We sell spraying equipment to growers and spraying contractors through farm dealers. We need a battery-powered crop-spraying drone with a 40 litre tank, for fields and orchards.

1. It carries 40 litres (40 kg). Ready to fly with its battery but no liquid, it weighs 50 kg.
2. Full-power thrust is 1,960 N, for climbing and gusts with a full tank.
3. If one motor stops with a full tank, the aircraft still comes down under control.
4. It hovers for 5 minutes with a full tank on one charge. The battery is 52 V nominal, to suit our chargers.
5. With its rotors turning it fits in a 3.5 m square. One person folds it by hand, without tools, to 1.3 m long, 1.5 m wide and 1.0 m high, for a pickup bed.
6. Battery and tank lift out without tools. A full tank stays on through a 3 g upward jolt.
7. The pilot can read how much liquid is left.
8. Droplet size can be changed in flight, the spray is driven down into the canopy, and nothing drips once spraying stops.
9. Pesticide must not wear the pumps into leaking.
10. It works in spray mist, dust and rain, and is rinsed with a hose after work.
11. It senses obstacles ahead and behind in dust and darkness, sends the pilot a live picture, and holds its heading beside steel trellises.
12. Most returns will be crash damage. Dealers must be able to change a blade, a motor or an arm with ordinary hand tools.
13. We expect to sell 50,000 a year. It is a middle-priced working machine: cost matters, but a lost spraying day matters more.

**Design reasoning**

## Ninety kilograms and one dead motor

The brief's 50 kg and 40 kg make 90 kg, or 883 N. Full thrust is 2.2 times that. Surviving a stopped motor decides the layout.

| Choice | Alternative | Why it loses |
|---|---|---|
| Four arms, two coaxial rotors on each | Four single rotors | A stopped motor leaves a corner without lift |
| | Eight single rotors | On a ring inside the 3.5 m square their discs shrink to about 1 m, and there are eight arms to fold and latch |
| Atomizer under each lower rotor | Spray boom | One more thing to fold, and partly outside the downwash |
| Magnet-coupled pumps | Shaft seals | A rubbing lip wears in pesticide |
| Tank pinned with clearance | Straps | They pull on the load cells and falsify the weight |
| 7075 arm tubes | Carbon tubes | They save about 0.7 kg in all, for a dearer tube |

The rotors are 1.375 m across. Full thrust asks 490 N of each arm.

## What each motor must turn

Each rotor is driven directly by an outrunner rated at 15 N m, 19 N m peak. At 90 kg a rotor lifts 110 N, for an estimated 9 N m at 1,360 rpm. Full thrust of 245 N then asks 9 × 245 / 110 = 20 N m. The controller's 95 A limit gives 95 × 0.199 = 18.9 N m, or about 231 N. It also draws at most 77 A from the battery, against 30 A in a hover, which stops the rotor at 110 × (77 / 30)^(2/3) = 206 N. That 16 % shortfall has to be made up and proved on a thrust stand.

The atomizer hangs still beneath a turning rotor, so the spindle is fixed and hollow: 25 mm outside, with a 19 mm bore for the 8 mm hose and the motor cable. The bell runs on two 6805 bearings, one fitted from each end against a shoulder between their outer rings. Thrust therefore never depends on a press fit. A wave spring takes up the play.

Each blade turns on a steel bush 10.35 mm long, between washers in a 10.4 mm gap. The screw draws the clamp plate down on the bush, and the washers keep a light squeeze, so the blade can line itself up in flight.

## Arms that fold past each other

The tube is 50 × 1.5 mm. At the front sleeve's mouth the bending moment is 490 N × 649 mm = 318 N m. Divided by a section modulus of 2,690 mm³, that is 118 MPa, against a yield of about 500 MPa for 7075-T6. Fatigue there, and the strength of the glued sleeve, hinge and latch, still have to be worked out and tested.

Each arm swings on a 12 mm pin and stops against the crossbeam's face. An over-centre handle pulls it shut. One turn of the link's hexagon changes the preload by 0.1 mm, because its ends are M5 and M4. A thumb catch covers the handle, and a sensor reports whether it is shut.

The rear crossbeam sits 126 mm above the front one, so the folded arms lie outside the side beams, the rear ones higher and the front ones lower. Folded size is about 1.1 × 1.35 × 0.9 m. The rear lower blades set the width, since they point 32° outward.

At each frame corner the crossbeam's tongue is screwed to the side beam, and two 8 mm dowels carry the moment. Gussets spread it into the flanges. The estimated peak is 104 MPa against about 160 MPa yield, still to be tested.

## Weighing a tank that must not jump off

The tank stands on three load cells in cups 4 mm deep. On each side a lug with a 14 mm eye hangs round an 8 mm ball-lock pin without touching it. The tank can rise only 1.5 mm at the lugs, so about 3 mm at a cell, before the pins stop it.

Tank and liquid are about 45 kg, so 3 g upward is 1,320 N. Levered about the front cell, each lug takes 1,320 × 190 / 152 / 2 = 825 N. Spread over the whole pin, that is 825 / (8 × 9) = 11.5 MPa, half the yield of HDPE. But so small a pin touches only a narrow strip of the eye, and will dent it.

## From tank to droplet

Two pumps draw through one strainer. Magnet rings drive the impellers through closed cups, so every seal is static. A two-channel meter with valves feeds the left and right hoses. Each atomizer has a 78 mm double disc whose speed, up to 15,000 rpm, sets the droplet size. A check valve at each one is there to stop dripping.

## Current, cables and sensing

Fourteen 30 Ah cells give 52 V. Hover takes 8 × 30 = 240 A at 90 kg. The battery drops onto a floating 640 A blade connector; copper bars lead to the rear board and trunks inside the side beams to the nose. Arm cables run inside the tubes, with slack at the hinge. The hose runs beside them through the same grommet.

Rotating radars face both ways. Two satellite antennas 308 mm apart give a heading without a compass.

## Pieces at 50,000 aircraft a year

| Pieces | Material | Process and what it asks |
|---|---|---|
| Crossbeams, sockets, sleeves, latch handles, mounts, motor bases, bells, electronics cases | A380 | Die cast with draft; machined only at seats, hinge forks and holes |
| Side beams, clevises, brackets, heat sink | 6063-T6 | Extruded, so one constant section; brackets sawn from bar |
| Leg hoops, crossbars | 6061-T6 | Tube, bent or sawn |
| Arm tubes, spindles | 7075-T6 | Drawn tube, sawn or turned |
| Propeller clamps | 7075-T6 | Forged; blade seats milled to hold the gap |
| Hinge and latch pins | Stainless 420 | Headed or sawn, then hardened |
| Blades, shrouds, stalks, clips, rails | PA6-GF30 | Moulded with draft |
| Tank | HDPE | Blow moulded through its filler |
| Pump body, atomizer housings | PP-GF30 | Moulded, ports tapped |
| Covers and radomes | ASA | Moulded |
| Battery case, lid, end plates | PC-ABS V0 | Moulded |

Stators and magnet rings, pump and atomizer motors, bearings, cells, radars, cameras, connectors, load cells, flow meter and fittings are bought.

## Building and mending it

The frame is screwed up first and its dowel holes are reamed through both pieces together. Legs, rails and boards follow, then arms, wiring, motors, propellers and atomizers. Covers, tank and battery come last.

One M6 screw frees a blade with its bush and washers. An arm comes off once the cover over its plugs is removed, its latch is open, its plugs, cable clip and hose are undone and its hinge pin is drawn. A motor is screwed on from inside its mount, so the pod has to be opened. For a lower motor the stalk comes off too, which costs a new clamp band, and hose and cable are drawn out of the spindle.

## Check against the brief

1. **Payload:** 40 litres intended, to be checked by filling the first tank. **50 kg empty: missed.** The pieces add up to 55.8 kg and the wiring to 2.7 kg, so 58.5 kg. Aluminium tubes and glass-filled blades are part of that. No cheap change saves 8.5 kg, so a question to the buyer: is 58.5 kg, plus what the stronger drive of point 2 adds, acceptable, or are lighter, dearer parts wanted?
2. **1,960 N:** missed by the estimate, to be tested. The battery-side limit gives 8 × 206 = 1,650 N. The motors must give over 20 N m at 1,360 × (245 / 110)^0.5 = 2,030 rpm even as the battery's voltage sags, and the controllers' limits must rise to suit; full thrust then draws at least 240 × (1,960 / 883)^1.5 = 794 A, so cells, battery switch, connector, fuses and cables must be resized, which adds weight.
3. **Stopped motor:** to be tested with a full tank. At 98.5 kg the four corners lift 966 N. The dead motor's corner and the one diagonally opposite can drop to about 190 N each while the other two rise to 293 N each. No rotor then needs more than about 190 N of its 206 N, which leaves only some 8 % for control; 245 N would leave 22 %, less what the stronger drive's own weight takes.
4. **Hover:** to be tested. The real weight raises the rotors' current to 240 × (98.5 / 90)^1.5 = 275 A. With about 10 A for pumps and electronics, 30 Ah lasts 30 / 285 × 60 = 6.3 minutes to empty, before the drive of point 2 adds its weight. **52 V:** met, 14 × 3.73 = 52.2 V; the chargers' plug and cut-off voltage have to be asked of the buyer.
5. **Size:** met, about 2.8 × 3.13 m open and 1.1 × 1.35 × 0.9 m folded, by hand.
6. **Lift-out:** met, by hand; for the tank, two pins, two hoses and a plug are pulled first. **3 g on the tank:** to be tested. The eyes need metal bushes against denting, and the lugs' welds and the tank's wall need a pull test. The welding jig must hold heights to 0.5 mm.
7. **Liquid left:** three 50 kg load cells weigh the 45 kg; their accuracy in flight, with jolts and the hoses' pull, is to be tested.
8. **Spray:** droplet control is built in; coverage and dripping to be tested.
9. **Pumps:** no rubbing seal, but the impellers turn on axles in the liquid, and about 0.8 mm of wear would let a magnet rub through its cup. An endurance run with abrasive pesticide must show whether they need harder bearings.
10. **Weather and rinsing:** to be tested. The bays drain and are not sealed. Controllers are potted, other boards coated and plugs greased.
11. **Sensing:** fitted; performance to be tested.
12. **Repair:** met, though changing a motor is slow. A lower motor's spindle is pressed in to aim its stalk, so dealers must stock four kinds, one for each arm.
13. **Cost:** not costed; parts and tooling must be priced before release. **Lost days:** not known until repairs are timed.

Other trade-offs: motors rely on current limits and have no fuses of their own. A short could set an arm's cable alight, so each motor's feed needs a fuse that carries full thrust but blows before the cable overheats. That is missed so far: its rating has to be worked out together with the cables of point 2, for at least 794 / 8 = 99 A. The inner creases of covers, shrouds, stalks and tees are left sharp; they must get the other mouldings' 1.2 mm radius before moulds are cut. Milling alone would leave the hinge forks sharp too, and hands come near them in folding, so a 0.5 mm chamfer runs round their milled faces.

The model below still lacks the stronger drive, the motors' fuses, the metal bushes in the tank's eyes and the creases' radii. It can't be released until the drive gives full thrust and the other three are in; the weight waits for the buyer.

design.py (build123d, millimetres) builds the pieces and their assembly, and ends with product, the parts list, where each made piece names the folder of its shop programs. Its other words: bodies: what moves as one, the first standing still; joins: how the copies of a body hold; joints: a tree, each at 0 in the pose drawn; stops: copies that meet at the end of a range; order: each copy with the way it comes from, and how far; show: about six seconds of the product at work; limbs: a latch, tab or flap that bends as part of its piece; carries: the load of its use; yearly: how many are made in a year; spec: the ratings, loads, sizes and flows of such a product; drives: what moves each axis; tools: tool points with their payload; balances: it walks, flies, swims or balances; harnesses: wires and cables with their ends, holds and runs, cut to length; tolerances: datums, sizes and fits that matter, by piece. Part 1 of 5:

FILE: design.py
"""Crop-spraying drone: four folding arms with coaxial rotors, a 40 litre tank and four atomizers."""
from collections import defaultdict, namedtuple
from functools import cache
from math import copysign, cos, radians, sin, tan

from build123d import *


CUT = Mode.SUBTRACT
BOTH = (1, -1)
DRAFT, CAST_DRAFT, CORE_DRAFT, FORGE_DRAFT = 1, 1.5, 2.5, 3
SHUT_OFF = 4  # lean of edges at which the halves of a mould shut on each other
WALL, ROOT_R = 2.5, 1.2  # of covers; in the inside corners of mouldings
PITCH = {3: 0.5, 4: 0.7, 5: 0.8, 6: 1.0, 8: 1.25, 10: 1.0, 36: 2.0}  # ISO 261
CLEAR = {3: 3.4, 4: 4.5, 5: 5.5, 6: 6.6}  # ISO 273 medium
PILOT, PASSAGE, LUG_THICK = 2.8, 3.9, 3  # for 3.5 mm thread-forming screws

# The two ends of the frame. y, z: middle of the crossbeam; lean: of its hinges; sweep, reach, roll, fold: of its arms;
# swing: of their latch links; stow: how far the upper and lower folded blades point outward; socket: place and turn of its leg sockets;
# stalk: aim of the atomizers
End = namedtuple("End", "name way y z lean sweep reach roll fold swing stow clip_y socket foot_y bar_z stalk")
REAR = End("rear", -1, -262, 626, 9, 36.5, 738, 1, 126.4, 23, (6, 32), -48, (163, -14, -35), -380, 231, 152)
FRONT = End("front", 1, 360, 500, 5.8, 27, 771, -12, 115.3, 44.6, (2, 20), 128, (176.5, -17, -60), 435, 270, 62)
JOINT_X = 190  # where the arm's axis meets the crossbeam
DIHEDRAL = 4  # of a pod on its tube

# Crossbeam: x across, y outward, z along the hinges
RIM, BACK, BACK_WALL, BACK_HALF = 46, -46, 4, 186
HALF_HIGH, FLANGE, FORK_HALF, FORK_X, FORK_Y = 37, 5.5, 30.7, 202, -8
LUG_R, LUG_HALF, LUG_X, LUG_RAMP, LUG_PAD, LUG_CORE = 12, 42.9, 200, 4, 2.2, 11  # each flange thickens toward a cored boss for the hinge pin
TONGUE_LONG, TONGUE_HIGH, TONGUE_THICK = 72, 70, 6.5
GUSSET_X, GUSSET_LONG, HAUNCH = 204, 60, 8  # each flange runs on along the tongue's edge and hands it the arm's moment; a haunch ends the back wall
TONGUE_SCREWS = ((10, 20), (10, -16), (52, 20), (52, -1))  # from the side beam's end, and across it
TONGUE_DOWELS, DOWEL_D, DOWEL_LONG = ((9, 2), (66, 8)), 8, 10  # they carry the corner's moment
DOWEL_SEAT = DOWEL_D - 0.02  # reamed undersize through tongue and side beam together, once the frame is screwed up in its jig
BRACKET_X, BRACKET_W, BRACKET_H, BRACKET_FOOT_Y, BOARD_Z = 100, 12, 18, 36, -14
LATCH_COVER_X, LATCH_COVER_Z = 137, 27
CUTTER = 15.875  # 5/8 inch end mill
FORK_BEVEL = 0.5  # hands come near the forks in folding
# Side beam
BEAM_X, BEAM_Y, BEAM_Z, BEAM_SLOPE = 164.5, 50, 564.5, 14
BEAM_W, BEAM_H, BEAM_WALL, BEAM_CAP, BEAM_GAP = 25, 62, 4, 4, 0.6
BEAM_IN, BEAM_OUT = BEAM_X - BEAM_W / 2, BEAM_X + BEAM_W / 2
FITTING_FOOT = 4  # under the screws of rails, hose clips and tees
# Legs
LEG_D, LEG_WALL, LEG_BEND, LEG_SEAT, SOCKET_LONG = 25, 1.5, 50, 12, 52
FOOT_X, FOOT_WALL, SKID_X, SKID_Z = 231, 3.5, 222, 95
FOOT_Z = LEG_D / 2 + FOOT_WALL
SKID_Y, FEET_Y = (-235, -120, 110, 245), (-283, 320)
SOCKET_PITCH, SOCKET_BOLT = 50, 36
BAR_D, BAR_WALL, BAR_GAP, TEE_SPLAY, TEE_WALL, TEE_BOLT = 18, 1.5, 15, 6.6, 3, 32
CLIP_OUT, CLIP_UP, CLIP_WIDE, CLIP_SCREWS = 93, 65, 28, (-18, 18)

# Arm hinge: x along the arm from the stop face, y toward the latch
TUBE_D, TUBE_WALL, TUBE_START, SLEEVE_LONG = 50, 1.5, 56, 122
PIVOT, POST, TRUNNION = (12, -44), (-14, 47), (53, 47)
HINGE_D, PIN_D, POST_D, PIN_PLAY, PIN_HEAD, HINGE_PIN_LONG, POST_LONG = 12, 8, 12, 0.04, (2.5, 3), 2 * LUG_HALF + 0.2, 74.2  # head: overhang, height
EAR_R, EAR_IN, EAR_OUT, EAR_WEB, EAR_CORE, BUSH_D = 13.5, 17.5, 29.5, 6, 13.2, 14
NOSE_R, NOSE_ARM, HANDLE_LONG, PAST_CENTRE, CHEEK_IN, CHEEK_OUT = 5, 20, 108, 3, 5, 10.5
NOSE_FLAT = NOSE_ARM + NOSE_R - 0.25  # from the trunnion to the land on which a shut nose bears
CLAW_X = TRUNNION[0] - NOSE_FLAT / cos(radians(PAST_CENTRE))
LINK_LONG, LINK_HEX, LINK_THREAD, TRUNNION_LONG = 75, 6, 18, 23
KEEPER_X, KEEPER_LONG, HANDLE_SWING = 138, 40, 36
SADDLE_TOP, CHEEK_TOP = TRUNNION[1] - (KEEPER_X - TRUNNION[0]) * tan(radians(PAST_CENTRE)), 3.2
SAFETY_THICK, SAFETY_LONG, SAFETY_BARB, SAFETY_ROOT, SAFETY_SWING = 1.8, 12, 1.6, 27, 6  # the catch over the shut handle
SENSOR_D, SENSOR_LONG, SENSOR_AT, SENSOR_GAP = 4, 25, 7, 0.5

# Pod: x outward along the arm, z along the rotors, from its middle
MOUNT_H, MOUNT_HALF, MOUNT_END, MOUNT_WALL, MOUNT_TOP, DRUM_R, SLIT = 31, 29, -185, 2, 3, 38, 0.2
TUBE_PIN_X, TUBE_END_X = -150, -119
TIE_X, TIE_WASHER = -75, (5.3, 9, 1)  # here, beyond the wire window, the two halves bear on a washer and are screwed into one beam
CLAMP_SCREWS = [(x, s * y) for x, y in ((-177, 36), (-111.5, 22), (TIE_X, 22)) for s in BOTH]
MOUNT_RIBS = (-182, -171, -155, -139, -123, -100)
CLAMP_SEAT, CLAMP_BORE = 12, 9.7  # height of the clamp screws' heads, and their cored counterbores
BASE_SCREW_R, SHROUD_SCREW_Z, SHROUD_SEAT = 28, 45, 37
SPINDLE_D, SPINDLE_BORE, SPINDLE_FOOT, SPINDLE_TOPS, SPINDLE_PIN_Z = 25, 19, 28, (118.5, 172), 160
BEARING_D, BEARING_W, BEARING_Z = 37, 7, (70, 106)  # 6805
BEARING_SEAT = BEARING_D - 0.02  # N7 for the turning outer rings
ABUTMENT_D, ABUTMENT_Z = 34.4, (BEARING_Z[0] + BEARING_W, BEARING_Z[1])  # the bell's shoulder between the outer rings of the 6805s
THRUST_RING = (SPINDLE_D + 0.2, 30, 1.5)  # bore, outside, height: the washer on the thrust side of the bearings, and the wave spring on the other
SPIGOT_D, SPIGOT_H, SPIGOT_PLAY, HUB_RECESS = 41, 2, 0.03, 4  # centres the propeller on the bell
STATOR_D, STATOR_BORE, STATOR_Z, STATOR_H = 100, 62, 64, 33
CAN_D, BELL_D, BELL_Z, BELL_TOP, HUB_TOP, COOLER_D = 110, 106, 100, 105, 113, 122
HUB_FOOT = BEARING_Z[0] - 2.5
STATOR_SEAT, BELL_SEAT = STATOR_BORE - 0.04, BELL_D - 0.04  # room for the adhesive
HUB_SCREWS = [(sx * 9, sy * 22) for sx in BOTH for sy in BOTH]
CLAMP_THICK, PLATE_THICK, WASHER_THICK, WASHER_D, ROOT_THICK, ROOT_D, BLADE_PIVOT = 7, 4, 2, 28, 6.4, 35, 38
ROOT_FLAT = ROOT_D / 2 - 0.25  # where the blade's gate is trimmed
CLAMP_GAP = ROOT_THICK + 2 * WASHER_THICK
BLADE_Z = HUB_TOP + CLAMP_THICK + CLAMP_GAP / 2
ROTOR_R, CONING, TIP_OFF, BLADE_FOLD = 687.5, 2, 14, 104.5  # coning: of the neck, upward; the tips stand off their hub's plane, away from the arm
BLADE_LONG = ROTOR_R - BLADE_PIVOT
BLADE_LAND, SHANK_LAND = 0.9, 5  # thickness at both edges
# Control sections of a blade: from its pivot, chord, thickness, pitch angle, camber
BLADE = [(7, 29, 6.2, 0, 0), (35, 31, 6.2, 0, 0), (75, 64, 6.8, 17, 0.1), (125, 88, 6.9, 20, 0.2), (200, 83, 6.9, 17, 0.2),
         (330, 68, 6.6, 13, 0.2), (480, 52, 5.2, 10, 0.2), (BLADE_LONG, 32, 2.8, 8, 0.2)]
POD_R, POD_BARREL, POD_NECK_R, POD_NECK_Z, SHROUD_WALL = 81, 28, 58.5, 66, 2
ESC_X, ESC_LONG, ESC_HIGH, ESC_DEEP, ESC_WALL = -114.5, 109, 59, 18, 2
ESC_SCREWS = [(sx * 49.5, sy * 24) for sx in BOTH for sy in BOTH]
BOARD_THICK, BOARD_HOLE, ESC_BOARD, ESC_SEAT, ESC_FILL = 1.6, 3.2, (88, 52), 14.8, 10.6  # seat, fill: under the board and top of the potting
ESC_PAD, ESC_PAD_X, ESC_POSTS = (21, 48, 0.5), 19.5, [(x, s * 22) for x in (-40, 2) for s in BOTH]
ESC_STUDS = {"VBAT": (2.2, 11.2), "GND": (2.2, -11.2), "U": (37.2, -13.6), "V": (37.2, 0), "W": (37.2, 13.6)}  # screw terminals on the board
ESC_STUD_TOP = BOARD_THICK + 6.1
# Atomizer, below the pod
STALK_OUT, STALK_TOP, STALK_HALF, STALK_WALL, STALK_SCREWS = 72, -142, 24, 2, ((33, -204), (54, -292))
ATOMIZER_R, ATOMIZER_TOP, ATOMIZER_FLOOR, ATOMIZER_END, FEED_Z, FEED_OUT = 26, -336, -365, -385, -374.5, 38
DISC_D, DISC_Z, DISC_GAP, DISC_THICK, SMALL_MOTOR_PITCH = 78, -392, 3.5, 2, 22
HOSE_D, HOSE_BORE, ATOMIZER_MOTOR_H, PUMP_MOTOR_D = 8, 6, 34, 44
STUD_D, STUD_LONG, STUD_BOSS, FITTING_H, CHECK_VALVE_H, ORIFICE = 10, 7, 14.4, 15, 20, 2.8  # push-in fittings with an M10 x 1 stud

# Tank and pumps, in the aircraft's frame
TANK_WALL, TANK_ROUND, TANK_BLEND, TANK_SEAM, TANK_SEAT, TANK_CHIN = 3, 12, 5, 90, 630, 562.9
FILLER, FILLER_LEAN, FILLER_D, CAP_D, CAP_H, CAP_SEAT = (-133, TANK_SEAM, 786), 9, 96, 112, 24, 2.8
PUMP_Y, PUMP_Z, SUMP_Y, OUTLET_BORE, BARREL_R, STRAINER_END, INLET_END = -50, 250, 4, 24, 22, 42, 48
PORT_D, PORT_THREAD, PORT_SEAL, PORT_GROOVE = 36, 10, 1.5, 41.2  # M36 x 2 for the strainer plug
SOCKET_D, SOCKET_DEEP, NIPPLE_D, NIPPLE_COLLAR, NIPPLE_LONG, NIPPLE_BORE = 36, 12, 33, 9, 16, 27  # the barrel plugs onto the tank's outlet
KEY_Y, KEY_SEAT = INLET_END - NIPPLE_COLLAR / 2, BARREL_R - 0.2  # two cross screws hold it there and keep it level
VOLUTE_R, VOLUTE_Z, VOLUTE_END, CASING_D, SPOUT_X, SPOUT_H = 20, 37.5, 58, 52, 43, 37
CUP_R, CUP_TOP, MAGNET_Z, MAGNET_LONG, BULKHEAD, PUMP_END = 13, 82, 62, 15, 91, 136
METER_Z, METER_SCREWS, RECESS_Y, INSERT_H = 480, (-22, 22), 30, 9
CELL_Y, CELL_PITCH, CELL_H, CELL_BALL = 14, 44, 20.5, 4.5  # load cells
BUTTON_D, BUTTON_H, SEAT_D, SEAT_PLAY = 16, 6.5, 25, 1.5
CLEVIS_Y, CLEVIS_W, CLEVIS_LONG, CLEVIS_HIGH, CLEVIS_WALL, CLEVIS_SKIRT = 170, 19.5, 40, 36, 2.5, 20  # on each side beam
LOCK_D, LOCK_GRIP, LOCK_Z, LIFT_PLAY = 8, 20, 24, 1.5  # the pin in each clevis, and how far the tank can rise before it bears on them
EYE_D, EYE_W, EYE_NOSE, EYE_PAD = 14, 9, 17, (56, 34)  # the tank's lugs hang clear of pin and clevis, so that the cells carry all its weight
HOSE_TEE, HOSE_CLIP_Y = (198, -30, 524), (-175, 160)

# Battery, in the rear crossbeam's frame
PACK_Y, PACK_W, PACK_D, PACK_FLOOR, PACK_RIM, PACK_TOP, PACK_WALL, PACK_TAPER = -126, 280, 150, -230, 15, 38, 2.5, 0.6
PACK_LUGS = [(sx * (PACK_W / 2 + 5), sy * 50) for sx in BOTH for sy in BOTH]
HEAD_HALF, HEAD_END, HEAD_Z, HEAD_TOP, GRIP_X = 62, 32, 52, 72, 108
POUCH, POUCHES, PACK_BOARD, PACK_BOARD_Z = (18, 128, 200), 14, (272, 124), -16
LEAD_X, LEAD_Y, LEAD_PITCH, LEAD_HOLE = 22, -56.5, 18, 6.3  # of the pack's leads on its board
STACK_HALF, CELL_FLOOR, TAB_Y, TAB_W, TAB_TOP = POUCHES * POUCH[0] / 2, PACK_FLOOR + PACK_WALL, 34, 36, -24
Strap = namedtuple("Strap", "wide long fingers finger hole")  # a copper plate on the tabs, with fingers bent up through the board
CELL_STRAP, END_STRAP = Strap(26, 39, 1, 2, 2.6), Strap(41, 11.5, 6, 4, 4.4)
STRAP_THICK, STRAP_BEND, STRAP_HEEL, FINGER_PITCH, FINGER_TOP = 1.21, 1.3, 3, 6.5, PACK_BOARD_Z - TAB_TOP + 3
SENSE_Y, END_STRAP_X = TAB_Y + TAB_W / 2 - CELL_STRAP.long, STACK_HALF - 1.5
PACK_SCREWS, END_PLATE_W, SIDE_PAD = [(sx * (STACK_HALF + 5), y) for sx in BOTH for y in (-57, 0, 57)], 122, (240, 180, 9)
SINK_Y, SINK_LONG, SINK_W, SINK_FOOT, SINK_SCREW_X, SINK_PAD = 39, 164, 50, 12, 76, 0.5  # the switch's heat sink
SINK_WINDOW, SINK_GASKET, SINK_FINS, SINK_FIN, SINK_PITCH = (150, 38), (3, 2), 8, (1.4, 12), 4.8  # gasket: free, squeezed; fin: thick, high
POWER_BUTTON, POWER_BUTTON_D, PACK_RIBS, PACK_RIB_PITCH = (-100, 42), 12, 14, 18
VOLTS, MOTOR_AMPS, TRUNK_AMPS = 52, 30, 66  # from the battery, in a hover with a full tank
BRIDGE_AMPS, PHASE_AMPS = 75, 61  # at the rated 15 N m and 0.199 N m/A: through the bridge, and rms in each lead
RAIL_W, RAIL_LONG, RAIL_DEEP, RAIL_SCREWS = 60, 170, 11.8, ((15, -29), (-15, -42))
CATCH_W, CATCH_Z, CATCH_GAP, CATCH_BITE, GRIP_PAD = 14, 32, 0.3, 2.2, 2
PACK_EAR = BEAM_IN - WALL - CATCH_GAP
POWER_BOARD, POWER_BOARD_Y, POWER_SCREWS, POWER_CHAMFER, ARM_SOCKET_X = (216, 66), 95, (-26, 2), 14, 27
BUS_X, BUS_W, BUS_THICK, BUS_Z, BUS_BOLT, BUS_DROP, BUS_TOE = 17, 24, 2.28, 46, 58, 106, 125
RTK, SHOULDER_TOP, RTK_Z = (154, -6), 56, 65
COVER_GAP, LIP_Y, LIP_SCREW_X = 0.5, 28, 60
REAR_LUGS, NOSE_LUGS, COVER_HALF = (95,), (100, 180), 127
# Nose, in the front crossbeam's frame
NOSE_BOARD, NOSE_BOARD_Y, NOSE_SCREWS = (216, 136), 133, (-61, 0, 61)
MODULE, MODULE_Y, MODULE_X, MODULE_BOARD, MODULE_BOARD_Z = (56, 66, 20), 165, (-62, 0, 62), (48, 44), 8
MODULE_SCREWS = [(sx * 23, sy * 28) for sx in BOTH for sy in BOTH]
MODULE_POSTS, GASKET, GASKET_SQUEEZED, MEZZANINE = ((-19.5, 0), (19.5, 0)), 2, 1.6, (4, 20)
PLATE_Y, SHEET, NOSE_TOP, NOSE_TIP = 205, 1.9, 86, 252
CAMERA_Z, CAMERA_OUT, STEREO_Z, LAMP_X, LAMP_Z = -42, 28, 14, 56, -14
RADAR_D, RADAR_BASE, RADAR_LONG, RADAR_Y, RADAR_SCREWS = 108, 20, 154, 112, ((-16, 40), (16, 40))
REAR_RADAR_X, RADAR_DROP, HANGER_THICK, HANGER_EYE, HANGER_SCREW_Z = -88, 70, 3.5, 20, 12
HANGER_Z = (-HANGER_THICK, RADAR_LONG)


# ---------------------------------------------------------------- features
Bore = namedtuple("Bore", "place d depth thread ream")  # it runs along -z of its place


def slope(degrees):
    return tan(radians(degrees))


def facing(point, way=(0, 0, 1)):
    """The place at a point whose z looks that way."""
    return Plane(point, z_dir=way).location


def plain(place, d, depth, ream=False):
    return Bore(place, d, depth, 0, ream)


def tapped(place, size, length):
    return Bore(place, size, length + 2 * PITCH[size], length, False)


def corner_arc(before, at, after, radius):
    """Start, middle and end of the arc that rounds a corner."""
    a, b = (before - at).normalized(), (after - at).normalized()
    half = radians(a.get_angle(b)) / 2
    return at + a * (radius / tan(half)), at + (a + b).normalized() * (radius / sin(half) - radius), at + b * (radius / tan(half))


def rounded_path(points, radii, close):
    """Straights through the points, with an arc at each that has a radius."""
    spots = [corner_arc(points[k - 1], p, points[(k + 1) % len(points)], r) if r else (p,) for k, (p, r) in enumerate(zip(points, radii))]
    edges = []
    for k, spot in enumerate(spots):
        if len(spot) == 3:
            edges.append(Edge.make_three_point_arc(*spot))
        if close or k + 1 < len(spots):
            edges.append(Edge.make_line(spot[-1], spots[(k + 1) % len(spots)][0]))
    return Wire(edges)


def outline(*corners):
    """A sketch from its corners: (x, y) or (x, y, radius)."""
    if sum(a[0] * b[1] - b[0] * a[1] for a, b in zip(corners, corners[1:] + corners[:1])) < 0:
        corners = corners[::-1]
    return Face(rounded_path([Vector(*c[:2]) for c in corners], [c[2] if len(c) > 2 else 0 for c in corners], True))


def symmetric(*corners):
    """A sketch from the corners of its +x half."""
    return outline(*corners, *[(-c[0], *c[1:]) for c in reversed(corners) if c[0]])


def oblong(w, h, r=0, at=(0, 0)):
    return outline(*[(at[0] + sx * w / 2, at[1] + sy * h / 2, r) for sx, sy in ((1, 1), (-1, 1), (-1, -1), (1, -1))])


def prism(sketch, z0, z1, draft=0, on=Plane.XY):
    """The sketch extruded from z0 to z1, narrowing by the draft."""
    solid = extrude(sketch, abs(z1 - z0), taper=draft, mode=Mode.PRIVATE).solid()
    return on * Pos(0, 0, z0) * (solid if z1 > z0 else solid.mirror(Plane.XY))


def pad(sketch, z0, z1, draft=0, on=Plane.XY, mode=Mode.ADD):
    add(prism(sketch, z0, z1, draft, on), mode=mode)


def pocket(sketch, z0, z1, draft):
    """Cut from z0 down to its floor at z1, which meets the walls in a radius."""
    room = prism(sketch, z0, z1, draft)
    add(room.fillet(ROOT_R, room.edges().group_by(Axis.Z)[0]), mode=CUT)


def inside_corners(part):
    """The sharp concave edges of a piece."""
    sides = defaultdict(list)
    for face in part.faces():
        for edge in face.edges():
            sides[edge].append(face.normal_at(edge @ 0.5))
    return ShapeList(edge for edge, normals in sides.items()
                     if normals[0].get_angle(normals[-1]) > 10 and part.is_inside(edge @ 0.5 + (normals[0] - normals[-1]).normalized() * 0.05))


def lathed(*profile, on=Plane.XY):
    """The profile (r, z) or (r, z, radius), revolved about z."""
    return on * Solid.revolve(Plane.XZ * outline(*profile), 360, Axis.Z)


def turned(*profile, on=Plane.XY, mode=Mode.ADD):
    add(lathed(*profile, on=on), mode=mode)


def post(d, z0, z1, at=(0, 0), draft=0, on=Plane.XY):
    """A round of d at z0 that narrows toward z1 by the draft, or widens if that is negative."""
    return lathed((0, z0), (d / 2, z0), (d / 2 - abs(z1 - z0) * slope(draft), z1), (0, z1), on=on * Pos(*at))


def peg(d, z0, z1, at=(0, 0), draft=0, on=Plane.XY, mode=Mode.ADD):
    add(post(d, z0, z1, at, draft, on), mode=mode)


def pilot(z0, z1, at, on=Plane.XY):
    """The cored hole for a thread-forming screw that enters at z0."""
    peg(PILOT, z0, z1, at, 0.6, on, CUT)


def ring(bore, d, z0, z1, on=Plane.XY, mode=Mode.ADD):
    turned((bore / 2, z0), (d / 2, z0), (d / 2, z1), (bore / 2, z1), on=on, mode=mode)


def web(sketch, z0, z1, parting, draft=CAST_DRAFT, on=Plane.XY):
    """A plate from z0 to z1 that is drawn along x: it thins both ways from x = parting."""
    reach = (z1 - z0) / 2 / slope(draft)
    rhomb = outline((parting - reach, (z0 + z1) / 2), (parting, z0), (parting + reach, (z0 + z1) / 2), (parting, z1))
    add(on * (prism(sketch, z0 - 1, z1 + 1) & prism(rhomb, -500, 500, on=Plane.XZ)))


def faceted(facets, radius, inset=0, twin=(-1, 1, 1)):
    """The body behind facets (point, outward normal) and their mirror twins, with all edges rounded; inset gives the room inside a wall."""
    planes = set(facets) | {tuple(tuple(v * m for v, m in zip(part, twin)) for part in facet) for facet in facets}
    body = Solid.make_box(3000, 3000, 3000, Plane((-1500, -1500, -1500)))
    for point, normal in sorted(planes):
        body = body.split(Plane(point, z_dir=normal).offset(-radius), Keep.BOTTOM)
    return body.offset_3d([], radius - inset, kind=Kind.ARC)


def drilled(bores):
    """Drilled holes with their points; threads are drawn at the major diameter."""
    tools = []
    for b in bores:
        r = (b.d - PITCH[b.d]) / 2 if b.thread else b.d / 2
        thread = [(b.d / 2, -b.thread), (r, -b.thread)] if b.thread else []
        tools.append(lathed((0, 1), (b.d / 2, 1), *thread, (r, -b.depth), (0, -b.depth - 0.6 * r), on=b.place))
    add(tools, mode=CUT)


def mirrored(part, about=Plane.YZ):
    with BuildPart() as twin:
        add(part.mirror(about))
    return twin.part


ALONG_Y = Plane((0, 0, 0), x_dir=(-1, 0, 0), z_dir=(0, 1, 0))  # sketches in (-x, z)


# ---------------------------------------------------------------- places
def beam_place(end):
    return Pos(0, end.y, end.z) * Rot(end.lean, 0, 0) * Rot(0, 0, 90 - 90 * end.way)


def hinge_place(end, k):
    """In the crossbeam, for its corner on the side k of x. The left hinge is the right one turned over."""
    return Rot(0, 90 - 90 * k, 0) * Pos(JOINT_X, 0, 0) * Rot(0, 0, end.sweep)


def root_place(end, side):
    return beam_place(end) * hinge_place(end, side * end.way)


def in_plan(end, point, k=1):
    """A point of the hinge in the crossbeam's plan."""
    p = (hinge_place(end, k) * Pos(*point)).position
    return p.X, p.Y


def on_flange(x, y, up=1):
    """On the drafted outer face of a crossbeam's upper or lower flange."""
    return Rot(0, 90 - 90 * up, 0) * Pos(0, RIM, HALF_HIGH) * Rot(DRAFT, 0, 0) * Pos(up * x, y - RIM, 0)


def side_place(side):
    return Pos(side * BEAM_X, BEAM_Y, BEAM_Z) * Rot(-BEAM_SLOPE, 0, 0)


def tube_place(end, side):
    k = side * end.way
    return beam_place(end) * Pos(k * JOINT_X, 0, 0) * Rot(0, 0, 90 - k * (90 - end.sweep)) * Rot(side * end.roll, 0, 0)


def pod_place(end, side):
    return tube_place(end, side) * Pos(end.reach + TUBE_PIN_X, 0, 0) * Rot(0, -DIHEDRAL, 0) * Pos(-TUBE_PIN_X, 0, 0)


def flipped(up):
    return Rot(90 - 90 * up, 0, 0)


# ---------------------------------------------------------------- frame
def beam_end(end):
    """Where the side beam's axis ends, along it, and the mitre there."""
    wall = Plane(side_place(1).inverse() * beam_place(end) * facing((0, BACK - BEAM_GAP, 0), (0, 1, 0)))
    return wall.origin.dot(wall.z_dir) / wall.z_dir.Y, BEAM_SLOPE + end.lean


def tongue_screws(end, side, pattern=TONGUE_SCREWS):
    """In the aircraft: on the side beam's outer face, looking inward."""
    y, mitre = beam_end(end)
    spots = [(back, -end.way * z) for back, z in pattern]
    return [side_place(side) * facing((side * BEAM_W / 2, y - end.way * back - z * slope(mitre), z), (-side, 0, 0)) for back, z in spots]


def socket_place(end, k):
    """In the crossbeam: the seat of a leg socket, z down."""
    return on_flange(k * end.socket[0], end.socket[1], -1)


def socket_screws(end, k):
    return [Rot(0, 0, -k * end.socket[2]) * Pos(s * SOCKET_PITCH / 2, 0, 0) for s in BOTH]


def crossbeam_edge(end):
    """The +x half of the flanges' outline: rim, stop face and hinge lug."""
    x, y = in_plan(end, PIVOT)
    top, turn = (JOINT_X - RIM * slope(end.sweep), RIM), (end.sweep + 90 + SHUT_OFF) / 2
    corners = [Vector(x, y) + Vector(0, LUG_R / cos(radians(turn / 2))).rotate(Axis.Z, end.sweep - part * turn) for part in (0.5, 1.5)]
    return [top, in_plan(end, (0, PIVOT[1] + LUG_R)), *((c.X, c.Y, LUG_R - 0.5) for c in corners), (corners[-1].X - (corners[-1].Y - BACK) * slope(SHUT_OFF), BACK, 8)]


BRACKET_Z = BOARD_Z - BRACKET_H / 2
TWIN_CLIP = facing((0, BACK + BACK_WALL, -20), (0, 1, 0))  # the screw of the arm harnesses' clip
CONNECTOR_SCREWS = ((-50, -5), (50, -5))
SHOULDER_SCREWS = ((92, -22), (112, 12))
FRONT_CELL = on_flange(0, -22) * Rot(0, 0, 90)
FRONT_CELL_LEAD, CELL_LEAD_D, RADAR_LEAD, CABLE_WAY, LOOM_D, LOOM_Z = FRONT_CELL * Pos(7, 0, 0), 8, on_flange(58, 10, -1), (19, 44, 6), 15, -8


def beam_grommet_place(k):
    return Pos(k * BEAM_X, BACK, 0) * ALONG_Y.location


def crossbeam_holes(end):
    into = beam_place(end).inverse()
    holes = [tapped(TWIN_CLIP, 4, BACK_WALL + 1.5)]
    for k in BOTH:
        holes += [plain(Pos(*in_plan(end, at, k), half), d, 2 * half + 2, True) for at, d, half in ((PIVOT, HINGE_D, LUG_HALF), (POST, POST_D, HALF_HIGH))]
        holes += [plain(into * p * Pos(0, 0, -TONGUE_THICK - 0.5) * Rot(180, 0, 0), DOWEL_SEAT, TONGUE_THICK + 3, True) for p in tongue_screws(end, k, TONGUE_DOWELS)]
        holes += [plain(on_flange(k * BRACKET_X, BRACKET_FOOT_Y, -1), CLEAR[5], FLANGE + 1)]
        holes += [tapped(into * p * Pos(0, 0, -TONGUE_THICK - 0.5) * Rot(180, 0, 0), 6, TONGUE_THICK + 2.5) for p in tongue_screws(end, k)]
        holes += [tapped(socket_place(end, k) * p, 5, FLANGE + 2) for p in socket_screws(end, k)]
        holes += [tapped(on_flange(k * LIP_SCREW_X, LIP_Y + 8, up), 4, FLANGE + 1.5) for up in BOTH]
        holes += [tapped(facing((k * LATCH_COVER_X, RIM, up * LATCH_COVER_Z), (0, 1, 0)), 3, 7) for up in BOTH]
        if end is REAR:
            holes += [tapped(on_flange(k * x, y), 4, FLANGE + 1.5) for x, y in SHOULDER_SCREWS]
            holes += [plain(on_flange(k * RTK[0], RTK[1]), 13, FLANGE + 1)]
    if end is REAR:
        return holes + [tapped(on_flange(*at), 4, FLANGE + 1.5) for at in CONNECTOR_SCREWS] + [plain(RADAR_LEAD, 10, FLANGE + 1)]
    return holes + [tapped(FRONT_CELL * Pos(0, s * CELL_PITCH / 2, 0), 4, FLANGE + 1.5) for s in BOTH] + [plain(FRONT_CELL_LEAD, CELL_LEAD_D, FLANGE + 1)]


def channel(half, back):
    return outline(*[(y, s * (half - (RIM - y) * slope(DRAFT)), r) for s in BOTH for y, r in ((back, 2), (RIM + 1, 0))[::s]])


def gusset(k, up):
    """From the back of a flange, where it is as thick as that, to a tip inside the tongue's edge."""
    z, tip = HALF_HIGH - FLANGE / 2 - (RIM - BACK) * slope(DRAFT), FLANGE - 2 * GUSSET_LONG * slope(CAST_DRAFT)
    sections = [ALONG_Y.offset(y) * oblong(out - BEAM_OUT - 1, thick, at=(k * (out + BEAM_OUT + 1) / 2, up * z))
                for y, out, thick in ((BACK, GUSSET_X, FLANGE), (BACK - GUSSET_LONG, BEAM_OUT + TONGUE_THICK / 2, tip))]
    return loft(sections, ruled=True, mode=Mode.PRIVATE)


def haunch(k, up):
    """The sketch in the corner between the back wall's end and a flange."""
    x, z = BACK_HALF, HALF_HIGH - FLANGE - (RIM - BACK) * slope(DRAFT)
    corners = [(x - 3, z - 2 * HAUNCH, 0), (x + 1, z - 1.5, HAUNCH), (x + 2 * HAUNCH, z + 2, 0), (x - 3, z + 2, 0)]
    return outline(*[(k * u, up * v, r) for u, v, r in corners])


def fork_bevel(end):
    """What a chamfer takes off the upper fork on +x, round its milled face from the stop face to the gusset."""
    low, high = FORK_HALF - FORK_BEVEL, FORK_HALF + FORK_BEVEL
    flange = prism(symmetric(*crossbeam_edge(end)), low, HALF_HIGH)
    flange = flange.chamfer(2 * FORK_BEVEL, None, flange.edges().group_by(Axis.Z)[0])
    x, clear, far = FORK_X + 0.5, GUSSET_X + 0.5, 260
    room = outline((x, FORK_Y), (far, FORK_Y), (far, BACK - 5), (clear, BACK - 5), (clear, BACK + 3), (x, BACK + 3))
    return (prism(room, low, high) - flange).solid()


def crossbeam(end, cast):
    """A channel that is open toward its cover. Its flanges are the forks of two arm hinges."""
    inner = BACK + BACK_WALL
    with BuildPart() as beam:
        pad(channel(HALF_HIGH + LUG_PAD, BACK), -300, 300, on=Plane.YZ)
        for up in BOTH:
            add(prism(symmetric((LUG_X, 0), (LUG_X + LUG_RAMP, LUG_PAD + 1)), -60, 60, on=Plane(on_flange(0, 0, up) * Plane.XZ.location)), mode=CUT)
        pad(channel(HALF_HIGH - FLANGE, inner), -300, 300, on=Plane.YZ, mode=CUT)
        pad(symmetric(*crossbeam_edge(end)), -50, 50, mode=Mode.INTERSECT)
        for k in BOTH:
            gap = prism(channel(HALF_HIGH - FLANGE, BACK - 5), k * (BACK_HALF - 1), k * 300, on=Plane.YZ)
            add(gap & prism(outline((k * (BACK_HALF + 0.3), BACK - 1), (k * (BACK_HALF - 0.3), inner + 3), (k * 300, inner + 3), (k * 300, BACK - 1)), -50, 50), mode=CUT)
            pad(oblong(TONGUE_THICK + 1.8, TONGUE_HIGH, 2, (k * (BEAM_OUT + TONGUE_THICK / 2 - 0.4), 0)), BACK + 1, BACK - TONGUE_LONG, 0.8, ALONG_Y)
            pad(oblong(*CABLE_WAY, (k * BEAM_X, 0)), inner, BACK, CORE_DRAFT, ALONG_Y, CUT)  # cable way
            peg(CLEAR[6], BACK, inner, (k * BRACKET_X, BRACKET_Z), -CORE_DRAFT, ALONG_Y, CUT)
            for up in BOTH:
                pad(outline(*[(k * LATCH_COVER_X + s * 4.2, up * z, r) for s in BOTH for z, r in ((34, 0), (LATCH_COVER_Z - 4.2, 4))[::s]]), inner - 1, RIM, 0.7, ALONG_Y)
                peg(2 * LUG_R - 0.2, up * (HALF_HIGH - 1), up * LUG_HALF, in_plan(end, PIVOT, k), CAST_DRAFT)
                peg(LUG_CORE, up * LUG_HALF, up * (FORK_HALF - 1), in_plan(end, PIVOT, k), CAST_DRAFT, mode=CUT)
        for k in BOTH:
            for up in BOTH:
                add(gusset(k, up))
                pad(haunch(k, up), BACK, inner, CORE_DRAFT, ALONG_Y)
            if not cast:
                pad(oblong(4, 80, at=(k * (BEAM_OUT - 2), 0)), BACK, BACK - TONGUE_LONG, on=ALONG_Y, mode=CUT)
                pad(oblong(80, 2 * FORK_HALF, CUTTER / 2, (k * (FORK_X - CUTTER / 2 + 40), 0)), BACK - TONGUE_LONG, FORK_Y, on=ALONG_Y, mode=CUT)
        if not cast:
            bevel = fork_bevel(end)
            add([tool for half in (bevel, bevel.mirror(Plane.XY)) for tool in (half, half.mirror(Plane.YZ))], mode=CUT)
            drilled(crossbeam_holes(end))
    return beam.part


@cache
def make_rear_crossbeam(cast=False):
    return crossbeam(REAR, cast)


@cache
def make_front_crossbeam(cast=False):
    return crossbeam(FRONT, cast)


def clip_place(end, side):
    """x away from the side beam, y toward the folded arm (rear arms lie above, front arms below), z along it."""
    z = end.z + (end.clip_y - end.y) * slope(end.lean)
    return Pos(side * BEAM_OUT, end.clip_y, z) * Rot(end.lean, 0, 0) * Plane((0, 0, 0), (side, 0, 0), (0, side * end.way, 0)).location * Pos(0, -CLIP_UP, 0)


def cell_place(side):
    return side_place(side) * Pos(0, CELL_Y - BEAM_Y, BEAM_H / 2)


CLEVIS_SCREWS = [facing((CLEVIS_W / 2 - FITTING_FOOT, s * 13, -11), (1, 0, 0)) for s in BOTH]  # in a clevis, on the side beam's outer face


def clevis_place(side):
    """On top of the side beam, midway between the front and the rear load cells: x outward."""
    return side_place(side) * Pos(side * (BEAM_W / 2 + FITTING_FOOT - CLEVIS_W / 2), CLEVIS_Y - BEAM_Y, BEAM_H / 2) * Rot(0, 0, 90 - 90 * side)


def rail_place(side):
    """z from the side beam toward the battery, y up along it."""
    k = side * REAR.way
    return beam_place(REAR) * Plane((k * BEAM_IN, PACK_Y, 0), (0, -k, 0), (-k, 0, 0)).location


def rail_screws(side):
    return [rail_place(side) * Pos(side * x, y, 0) for x, y in RAIL_SCREWS]


def tee_screw(side):
    return facing((side * BEAM_OUT, HOSE_TEE[1], HOSE_TEE[2] + 38), (side, 0, 0))


def hose_clip_place(end, side):
    """At its screw on the side beam's outer face: y up."""
    return side_place(side) * Plane((side * BEAM_W / 2, HOSE_CLIP_Y[end is FRONT], -5), (0, side, 0), (side, 0, 0)).location


TANK_LEAD = side_place(-1) * facing((BEAM_W / 2, -80, 0), (1, 0, 0))


def side_beam_holes(side):
    through = BEAM_WALL + 1.5
    holes = [tapped(p, 4, through) for p in (*rail_screws(side), tee_screw(side))]
    for end in (REAR, FRONT):
        for p in tongue_screws(end, side):
            holes += [plain(p * Pos(0, 0, BEAM_W), 11, through), plain(p * Pos(0, 0, BEAM_WALL), CLEAR[6], through)]
        holes += [plain(p * Rot(180, 0, 0), DOWEL_SEAT, through + 1, True) for p in tongue_screws(end, side, TONGUE_DOWELS)]
        holes += [tapped(clip_place(end, side) * facing((0, 0, z), (1, 0, 0)), 4, through) for z in CLIP_SCREWS]
        holes.append(tapped(hose_clip_place(end, side), 4, through))
    holes += [tapped(cell_place(side) * Pos(0, s * CELL_PITCH / 2, 0), 4, BEAM_CAP + 1.5) for s in BOTH] + [plain(cell_place(side), 13, BEAM_CAP + 1)]
    holes += [tapped(clevis_place(side) * p, 4, through) for p in CLEVIS_SCREWS]
    if side < 0:
        holes.append(plain(TANK_LEAD, 13, through))
    return [h._replace(place=side_place(side).inverse() * h.place) for h in holes]


def beam_section(w, h, c):
    """Corners (x, z) of a rectangle with chamfers c."""
    half = [(w / 2 - c, h / 2), (w / 2, h / 2 - c), (w / 2, c - h / 2), (w / 2 - c, -h / 2)]
    return half + [(-x, -z) for x, z in half]


BEAM_SECTION = (beam_section(BEAM_W, BEAM_H, 1.5), beam_section(BEAM_W - 2 * BEAM_WALL, BEAM_H - 2 * BEAM_CAP, 1))


def side_beam(side):
    with BuildPart() as beam:
        pad(outline(*BEAM_SECTION[0]), -400, 400, on=ALONG_Y)
        pad(outline(*BEAM_SECTION[1]), -400, 400, on=ALONG_Y, mode=CUT)
        for end in (REAR, FRONT):
            y, mitre = beam_end(end)
            split(bisect_by=Plane((0, y, 0), z_dir=(0, -end.way, -end.way * slope(mitre))))
        drilled(side_beam_holes(side))
    return beam.part


@cache
def make_right_side_beam():
    return side_beam(1)


@cache
def make_left_side_beam():
    return side_beam(-1)


CLIP_WEB, CLIP_WALL, CLIP_LIP = 3, 3.5, 6.6
STOW_CLIP_HOLES = [plain(facing((0, 0, z), (-1, 0, 0)), CLEAR[4], CLIP_WALL + 1) for z in CLIP_SCREWS]


@cache
def make_stow_clip(cast=False):
    """A ribbed claw that a folded arm snaps into."""
    r = TUBE_D / 2 + 0.3
    with BuildSketch() as jaw:
        with Locations((CLIP_OUT, CLIP_UP)):
            Circle(r + CLIP_WALL)
            Circle(r, mode=CUT)
        add(oblong(40, 80, at=(CLIP_OUT + CLIP_LIP + 20, CLIP_UP)), mode=CUT)
    rim = [(2, -8), (40, -6), (CLIP_OUT - 8, CLIP_UP - r - 0.8)], [(2, 8), (34, 12), (50, CLIP_UP + 14), (CLIP_OUT - 10, CLIP_UP + r)]
    struts = [pair for line in rim for pair in zip(line, line[1:])] + [(rim[0][1], rim[1][1]), (rim[1][1], (CLIP_OUT - r, CLIP_UP - 10)), (rim[1][2], (CLIP_OUT - r - 1.5, CLIP_UP + 5))]
    with BuildPart() as clip:
        pad(outline(*rim[0], *rim[1][::-1]), -CLIP_WEB / 2, CLIP_WEB / 2)
        peg(2 * r + CLIP_WALL, -2, 2, (CLIP_OUT, CLIP_UP), mode=CUT)
        for s in BOTH:
            pad(jaw.face(), 0, s * CLIP_WIDE / 2, DRAFT)
            pad(oblong(CLIP_WALL, 36, at=(CLIP_WALL / 2, 0)), 0, s * (CLIP_SCREWS[1] + 6), DRAFT / 2)
            for a, b in struts:
                run = Vector(*b) - Vector(*a)
                pad(oblong(run.length + 1.5, 2.6, 1.2, (run.length / 2, 0)), 0, s * (CLIP_WIDE / 2 - 2), DRAFT, Plane(a, run, (0, 0, 1)))
        fillet([edge for edge in inside_corners(clip.part) if any(abs(abs(v.Z) - CLIP_WEB / 2) < 0.01 for v in edge.vertices())], ROOT_R)
        for s in BOTH:
            for k, (a, b, *_) in zip((-1, 1), rim):  # the outer struts blend into the foot
                heel, toe = (a[1] + k * 1.3 + (x - a[0]) * (b[1] - a[1]) / (b[0] - a[0]) for x in (CLIP_WALL, 12))
                pad(outline((1, heel - k), (12, toe - 1.5 * k), (12, toe - 0.3 * k), (CLIP_WALL + 0.3, heel + 0.3 * k, 2), (CLIP_WALL - 0.3, heel + 6 * k), (1, heel + 6 * k)),
                    0, s * (CLIP_WIDE / 2 - 2), DRAFT)
        if not cast:
            drilled(STOW_CLIP_HOLES)
    return clip.part


# ---------------------------------------------------------------- legs
def leg_line(end, side):
    """A leg's axis in the aircraft: its point on the crossbeam and its corner at the foot."""
    return (beam_place(end) * socket_place(end, side * end.way)).position, Vector(side * FOOT_X, end.foot_y, FOOT_Z)


def leg_place(end, side):
    """On the crossbeam: z down the leg, y square to the leg and the crossbar."""
    top, foot = leg_line(end, side)
    down = (foot - top).normalized()
    return Plane(top, down.cross(Vector(side, 0, 0)).cross(down), down).location


def socket_axis(end):
    """The leg's place in the socket on the crossbeam's +x side."""
    return (beam_place(end) * socket_place(end, 1)).inverse() * leg_place(end, end.way)


SOCKET_FLANGE, SOCKET_FLAT = 5, 16.5


def socket_holes(end):
    leg = socket_axis(end)
    return [plain(leg * facing((0, SOCKET_FLAT, SOCKET_BOLT), (0, 1, 0)), CLEAR[4], 2 * SOCKET_FLAT + 2)] + [plain(p * Rot(180, 0, 0), CLEAR[5], SOCKET_FLANGE + 1) for p in socket_screws(end, 1)]


def leg_socket(end, cast):
    leg, r = socket_axis(end), LEG_D / 2 + 0.05
    lean = Plane(leg).z_dir
    plan = Rot(0, 0, -end.socket[2]) * symmetric((12, 20, 10), (SOCKET_PITCH / 2 + 8, 6, 6), (SOCKET_PITCH / 2 + 8, -6, 6), (12, -20, 10))
    with BuildPart() as socket:
        turned((0, -10), (SOCKET_FLAT + 0.8, -10), (SOCKET_FLAT - 0.3, SOCKET_LONG - 0.8), (SOCKET_FLAT - 1.1, SOCKET_LONG), (0, SOCKET_LONG), on=leg)
        split(bisect_by=Plane.XY)
        loft([plan, Pos(lean * (SOCKET_FLANGE / lean.Z)) * plan.scale(0.993)], ruled=True)
        turned((0, 9), (r - 2.2, 9), (r - 2, LEG_SEAT), (r, LEG_SEAT), (r + 0.4, SOCKET_LONG - 1), (r + 1, SOCKET_LONG + 0.1), (0, SOCKET_LONG + 0.1), on=leg, mode=CUT)
        peg(2 * r - 4.4, 9, -12, draft=-CORE_DRAFT, on=Plane(leg), mode=CUT)
        if not cast:
            drilled(socket_holes(end))
    return socket.part


@cache
def make_rear_left_socket(cast=False):
    return leg_socket(REAR, cast)


@cache
def make_rear_right_socket(cast=False):
    return mirrored(make_rear_left_socket(cast))


@cache
def make_front_right_socket(cast=False):
    return leg_socket(FRONT, cast)


@cache
def make_front_left_socket(cast=False):
    return mirrored(make_front_right_socket(cast))


def hoop_corners(side):
    ends = [(leg_place(end, side) * Pos(0, 0, LEG_SEAT)).position for end in (REAR, FRONT)]
    skid = [Vector(side * x, y, z) for x, y, z in zip((FOOT_X, SKID_X, SKID_X, FOOT_X), SKID_Y, (FOOT_Z, SKID_Z, SKID_Z, FOOT_Z))]
    return [ends[0], leg_line(REAR, side)[1], *skid, leg_line(FRONT, side)[1], ends[1]]

def tee_place(end, side):
    """Where a crossbar meets a leg: x along the bar, y upward, z square to both tubes."""
    top, foot = leg_line(end, side)
    inward = Vector(-side, 0, 0)
    return Plane(foot + (top - foot) * ((end.bar_z - foot.Z) / (top.Z - foot.Z)), inward, inward.cross(top - foot)).location


def hoop_holes(side):
    places = [p for end in (REAR, FRONT) for p in (leg_place(end, side) * facing((0, LEG_D / 2, SOCKET_BOLT), (0, 1, 0)), tee_place(end, side) * Pos(0, 0, LEG_D / 2))]
    return [plain(p, CLEAR[4], LEG_D + 1) for p in places]


@cache
def make_right_leg_hoop():
    corners = hoop_corners(1)
    with BuildPart() as hoop:
        with BuildSketch(Plane(corners[0], z_dir=corners[1] - corners[0])):
            Circle(LEG_D / 2)
            Circle(LEG_D / 2 - LEG_WALL, mode=CUT)
        sweep(path=rounded_path(corners, [0, *[LEG_BEND] * (len(corners) - 2), 0], False))
        drilled(hoop_holes(1))
    return hoop.part


@cache
def make_left_leg_hoop():
    return mirrored(make_right_leg_hoop())


def bar_half(end):
    return round(tee_place(end, 1).position.X - BAR_GAP)


def crossbar_holes(end):
    hangers = [plain(facing((REAR_RADAR_X + z + HANGER_SCREW_Z, BAR_D / 2, 0), (0, 1, 0)), PILOT, 3) for z in HANGER_Z if end is REAR]
    return hangers + [plain(Pos(s * (tee_place(end, 1).position.X - TEE_BOLT), 0, BAR_D / 2), CLEAR[4], BAR_D + 1) for s in BOTH]


def crossbar(end):
    with BuildPart() as bar:
        ring(BAR_D - 2 * BAR_WALL, BAR_D, -bar_half(end), bar_half(end), Plane.YZ)
        drilled(crossbar_holes(end))
    return bar.part


@cache
def make_rear_crossbar():
    return crossbar(REAR)


@cache
def make_front_crossbar():
    return crossbar(FRONT)


TEE_SEATS = ((0, LEG_D / 2 + TEE_WALL + 0.5), (TEE_BOLT, BAR_D / 2 + TEE_WALL + 0.5))  # x and height of the screws' seats
TEE_LEG, TEE_LONG = Plane(Rot(0, 0, -TEE_SPLAY) * ALONG_Y.location), 48


@cache
def make_tee_half():
    with BuildPart() as tee:
        peg(LEG_D + 2 * TEE_WALL, -32, 26, on=TEE_LEG)
        peg(BAR_D + 2 * TEE_WALL, 0, TEE_LONG, on=Plane.YZ)
        pad(outline((0, -30), (11, -31), (44, -9), (44, 9), (17, 22), (0, 22)), 0, 2.7)
        for x, high in TEE_SEATS:
            peg(10, high, 0, (x, 0), -DRAFT)
            peg(CLEAR[4], high, 0, (x, 0), -DRAFT, mode=CUT)
        peg(LEG_D, -40, 40, on=TEE_LEG, mode=CUT)
        peg(BAR_D, 0, TEE_LONG, on=Plane.YZ, mode=CUT)
        split(bisect_by=Plane.XY.offset(SLIT))
    return tee.part


@cache
def make_tee_back():
    return mirrored(make_tee_half(), Plane.XY)


FOOT_LUG, FOOT_SEAT = 20.5, 3


def foot_half(high):
    with BuildPart() as half:
        turned((0, -16), (FOOT_Z, -15.5, 2), (FOOT_Z, 15.5, 2), (0, 16), on=ALONG_Y)
        for s in BOTH:
            at = (s * FOOT_LUG, 0)
            pad(oblong(12, 8, 3.5, (s * (FOOT_LUG - 2), 0)), 0, FOOT_SEAT, DRAFT)
            if high > FOOT_SEAT:
                peg(7, FOOT_SEAT, high, at, DRAFT)
                pilot(0, high, at)
            else:
                peg(PASSAGE, 0, high, at, mode=CUT)
        peg(LEG_D, -20, 20, on=ALONG_Y, mode=CUT)
        split(bisect_by=Plane.XY.offset(SLIT))
    return half.part


@cache
def make_foot_shoe():
    return foot_half(11)


@cache
def make_foot_cap():
    return foot_half(FOOT_SEAT)


# ---------------------------------------------------------------- arm hinges and latches
SLEEVE_BORE, SLEEVE_THROAT, SLEEVE_NOTCH, SLEEVE_W = TUBE_D + 0.2, 51, 36, 63
SLEEVE_HOLES = [plain(Pos(*PIVOT, EAR_OUT), BUSH_D, 2 * EAR_OUT + 2, True)]


def sleeve_notch():
    """The cables swing through here."""
    return prism(outline((0, -EAR_IN + 0.5), (SLEEVE_NOTCH, -EAR_IN + 2, 6), (SLEEVE_NOTCH, EAR_IN - 2, 6), (0, EAR_IN - 0.5)), 20, 40, on=Plane.XZ)


@cache
def make_root_sleeve(cast=False):
    """Bonded on the tube. Its end face is the open stop; two ears carry the pivot and two claws take the latch."""
    x, y = PIVOT
    lip = TRUNNION[1] + NOSE_ARM * sin(radians(PAST_CENTRE)) + NOSE_R + 0.1
    with BuildPart() as sleeve:
        pad(oblong(SLEEVE_W, 72, 8), x, 0, CAST_DRAFT, Plane.YZ)
        pad(oblong(SLEEVE_W, 67, 8), x, SLEEVE_THROAT + 3, CAST_DRAFT, Plane.YZ)
        turned((0, SLEEVE_THROAT), (29.2, SLEEVE_THROAT), (28, SLEEVE_LONG - 0.8), (27.2, SLEEVE_LONG), (0, SLEEVE_LONG), on=Plane.YZ)
        for s in BOTH:
            web(Face(Wire.make_circle(EAR_R, Plane(PIVOT))), *sorted((s * EAR_IN, s * EAR_OUT)), x, DRAFT)
            web(outline((0.5, -29), (x - EAR_R + 0.3, y), (x + 0.68 * EAR_R, y - 0.68 * EAR_R), (48, -29)), *sorted((s * (EAR_OUT - EAR_WEB), s * EAR_OUT)), x, DRAFT)
            peg(EAR_CORE, s * EAR_OUT, s * EAR_IN, PIVOT, CAST_DRAFT, mode=CUT)
            seat = [(CLAW_X + (v - TRUNNION[1]) * slope(PAST_CENTRE), v) for v in (lip - 2.6, 29)]
            web(outline((3, 29), (x, lip + 3), (CLAW_X + 1.3, lip + 2.4), (CLAW_X + 1.3, lip - 1.3), *seat), *sorted((s * CHEEK_IN, s * (CHEEK_OUT + 1))), x)
            for across in (-17, 0, 17):
                web(outline((x, s * 31), (x, s * 35.9), (SLEEVE_THROAT, s * 33), (SLEEVE_THROAT, s * 31)), across - 2, across + 2, x, DRAFT, Plane.XZ)
        pad(oblong(56, 60, 6), 0, SLEEVE_THROAT - 1, CAST_DRAFT, Plane.YZ, CUT)
        add(sleeve_notch(), mode=CUT)
        r = SLEEVE_BORE / 2
        bore = [(r - 1.3, TUBE_START), (r - 0.3, SLEEVE_LONG)] if cast else [(r, TUBE_START), (r, SLEEVE_LONG - 0.6), (r + 0.6, SLEEVE_LONG)]
        turned((0, SLEEVE_THROAT - 1), (22.5, SLEEVE_THROAT - 1), (22.8, TUBE_START), *bore, (0, SLEEVE_LONG), on=Plane.YZ, mode=CUT)
        if not cast:
            drilled(SLEEVE_HOLES)
    return sleeve.part


def tube_long(end):
    return end.reach + TUBE_END_X - TUBE_START - 2


def tube_holes(end):
    """One clocks the pod. The latch sensor takes one of two, by the arm's hand; the keeper covers the other."""
    sensor = facing((KEEPER_X + SENSOR_AT, TUBE_D / 2, 0), (0, 1, 0))
    return [plain(Pos(end.reach + TUBE_PIN_X - TUBE_D / 2 * slope(DIHEDRAL), 0, TUBE_D / 2), 6.2, 4),
            *(plain(tube_place(end, side).inverse() * root_place(end, side) * sensor, SENSOR_D + 1, 3) for side in BOTH)]


def arm_tube(end):
    with BuildPart() as tube:
        ring(TUBE_D - 2 * TUBE_WALL, TUBE_D, TUBE_START, TUBE_START + tube_long(end), Plane.YZ)
        drilled(tube_holes(end))
    return tube.part


@cache
def make_rear_arm_tube():
    return arm_tube(REAR)


@cache
def make_front_arm_tube():
    return arm_tube(FRONT)


def pin_profile(size, length, allowance=0):
    d, head_r, head_h = size - PIN_PLAY + allowance, size / 2 + PIN_HEAD[0], PIN_HEAD[1]
    return [(0, -length / 2), (d / 2 - 0.5, -length / 2), (d / 2, 0.5 - length / 2), (d / 2, length / 2), (head_r, length / 2),
            (head_r, length / 2 + head_h - 1), (head_r - 1, length / 2 + head_h), (0, length / 2 + head_h)]


LINK_ENDS = {1: (4, 3.55), -1: (5, 4.48)}  # thread and blank at the trunnion and at the post
LINK_HOLES = {s: tapped(facing((d / 2, 0, 0), (1, 0, 0)), LINK_ENDS[s][0], d + 1.7) for s, d in zip(BOTH, (PIN_D, POST_D))}
HINGE_PIN_HOLES = [tapped(facing((0, 0, -HINGE_PIN_LONG / 2), (0, 0, -1)), 8, 12.5)]
POST_HOLES = [tapped(facing((0, 0, -POST_LONG / 2), (0, 0, -1)), 8, 14.5), LINK_HOLES[-1]]


@cache
def make_hinge_pin():
    with BuildPart() as pin:
        turned(*pin_profile(HINGE_D, HINGE_PIN_LONG))
        drilled(HINGE_PIN_HOLES)
    return pin.part


@cache
def make_latch_post():
    with BuildPart() as pin:
        turned(*pin_profile(POST_D, POST_LONG))
        drilled(POST_HOLES)
    return pin.part


LINK_RUNOUT = LINK_LONG / 2 - LINK_THREAD + 1.2


@cache
def make_latch_link():
    """M5 in the post and M4 in the trunnion: a turn of its hexagon sets the latch's preload by 0.1."""
    with BuildPart() as link:
        for s, (d, blank) in LINK_ENDS.items():
            turned((0, 0), (blank / 2, 0), (blank / 2, s * LINK_RUNOUT), (d / 2, s * LINK_RUNOUT), (d / 2, s * LINK_LONG / 2), (0, s * LINK_LONG / 2))
        with BuildSketch():
            RegularPolygon(LINK_HEX / 2, 6, major_radius=False)
        extrude(amount=LINK_LONG / 2 - LINK_THREAD, both=True)
    return link.part


@cache
def make_latch_trunnion():
    with BuildPart() as pin:
        Cylinder(PIN_D / 2, TRUNNION_LONG)
        drilled([LINK_HOLES[1]])
    return pin.part


HANDLE_HOLES = [plain(Pos(0, 0, CHEEK_OUT), PIN_D + 0.2, 2 * CHEEK_OUT + 1)]
HANDLE_BACK = 14  # where the back begins, from the trunnion


@cache
def make_latch_handle(cast=False):
    """Two cheeks whose noses bear in the sleeve's claws, and a back to press on. x runs from the trunnion to the tip."""
    with BuildSketch() as cheek:
        with Locations((0, NOSE_ARM)):
            Circle(NOSE_R)
        add(oblong(2 * NOSE_R, 2, at=(0, NOSE_FLAT + 1)), mode=CUT)
        add(outline((4.9, NOSE_ARM), (8.5, 0, 12), (CHEEK_TOP, -30, 20), (CHEEK_TOP, -HANDLE_LONG, 2), (0, -HANDLE_LONG - 0.3), (-5, -HANDLE_LONG, 3), (-9, 0, 12), (-4.9, NOSE_ARM)))
    with BuildPart() as handle:
        for s in BOTH:
            web(cheek.face(), *sorted((s * CHEEK_IN, s * CHEEK_OUT)), 0, on=Plane(Rot(0, 0, 90)))
        pad(outline((-HANDLE_BACK, -8), (-HANDLE_BACK, 8), (-HANDLE_LONG - 8, 8, 5), (-HANDLE_LONG - 8, -8, 5)), 0, 2.8, CORE_DRAFT, ALONG_Y)
        if not cast:
            drilled(HANDLE_HOLES)
    return handle.part


SAFETY_IN, SAFETY_HOOK = CHEEK_OUT + 0.3, SADDLE_TOP + CHEEK_TOP + 0.2
SENSOR_SEAT = SADDLE_TOP - SENSOR_AT * slope(PAST_CENTRE)
SENSOR_PLACE = facing((KEEPER_X + SENSOR_AT, SENSOR_SEAT - SENSOR_GAP - SENSOR_LONG, 0), (0, 1, 0))
KEEPER_HOLES = [plain(facing((0, SENSOR_SEAT, SENSOR_AT), (0, 1, 0)), SENSOR_D + 0.1, 20)]


@cache
def make_handle_keeper(cast=False):
    """A band on the tube. The shut handle lies on its saddle, over the sensor, and a catch that a thumb must push aside snaps over it."""
    r, seat = TUBE_D / 2, 18
    x, back, hook = SAFETY_IN, SAFETY_IN + SAFETY_THICK, SAFETY_HOOK
    with BuildPart() as keeper:
        turned((r + 0.25, 0), (r + 2.9, 0), (r + 2.3, KEEPER_LONG), (r + 0.25, KEEPER_LONG), (r + 0.05, KEEPER_LONG / 2))
        pad(symmetric((CHEEK_IN - 0.2, r + 0.6), (CHEEK_IN - 0.2, SADDLE_TOP)), 0, seat, PAST_CENTRE)
        pad(symmetric((2.8, r + 3.2, 1.2), (2.8, SADDLE_TOP - 2.8, 1.2)), 0, seat - 2, PAST_CENTRE, mode=CUT)
        pad(outline((x, r - 1.2), (back, r - 2), (back, hook + 8, 0.6), (x, hook + 8, 0.6), (x, hook + 4), (x - SAFETY_BARB, hook + 0.9), (x - SAFETY_BARB, hook), (x, hook)),
            0, SAFETY_LONG, DRAFT / 2)
        if not cast:
            drilled(KEEPER_HOLES)
    return keeper.part


LATCH_COVER = (27, 66, 26, 6.5)  # width, height, depth, shift of its middle from the screws


def latch_cover_place(end, side):
    k = side * end.way
    return beam_place(end) * Plane((k * LATCH_COVER_X, RIM, 0), (k, 0, 0), (0, 1, 0)).location


@cache
def make_latch_cover():
    """Closes the crossbeam beside a latch."""
    w, h, deep, shift = LATCH_COVER
    with BuildPart() as cover:
        pad(oblong(w, h - 20, 7, (shift, 0)), 0, deep, 2)
        fillet(cover.edges().group_by(Axis.Z)[-1], 4)
        pad(oblong(12, h, 5), 0, WALL, DRAFT)
        pad(oblong(w - 4, h - 24, 5, (shift, 0)), 0, deep - 2, 2, mode=CUT)
        fillet(inside_corners(cover.part).group_by(Axis.Z)[-1], 2)
        for s in BOTH:
            peg(CLEAR[3], 0, WALL, (0, s * LATCH_COVER_Z), mode=CUT)
    return cover.part
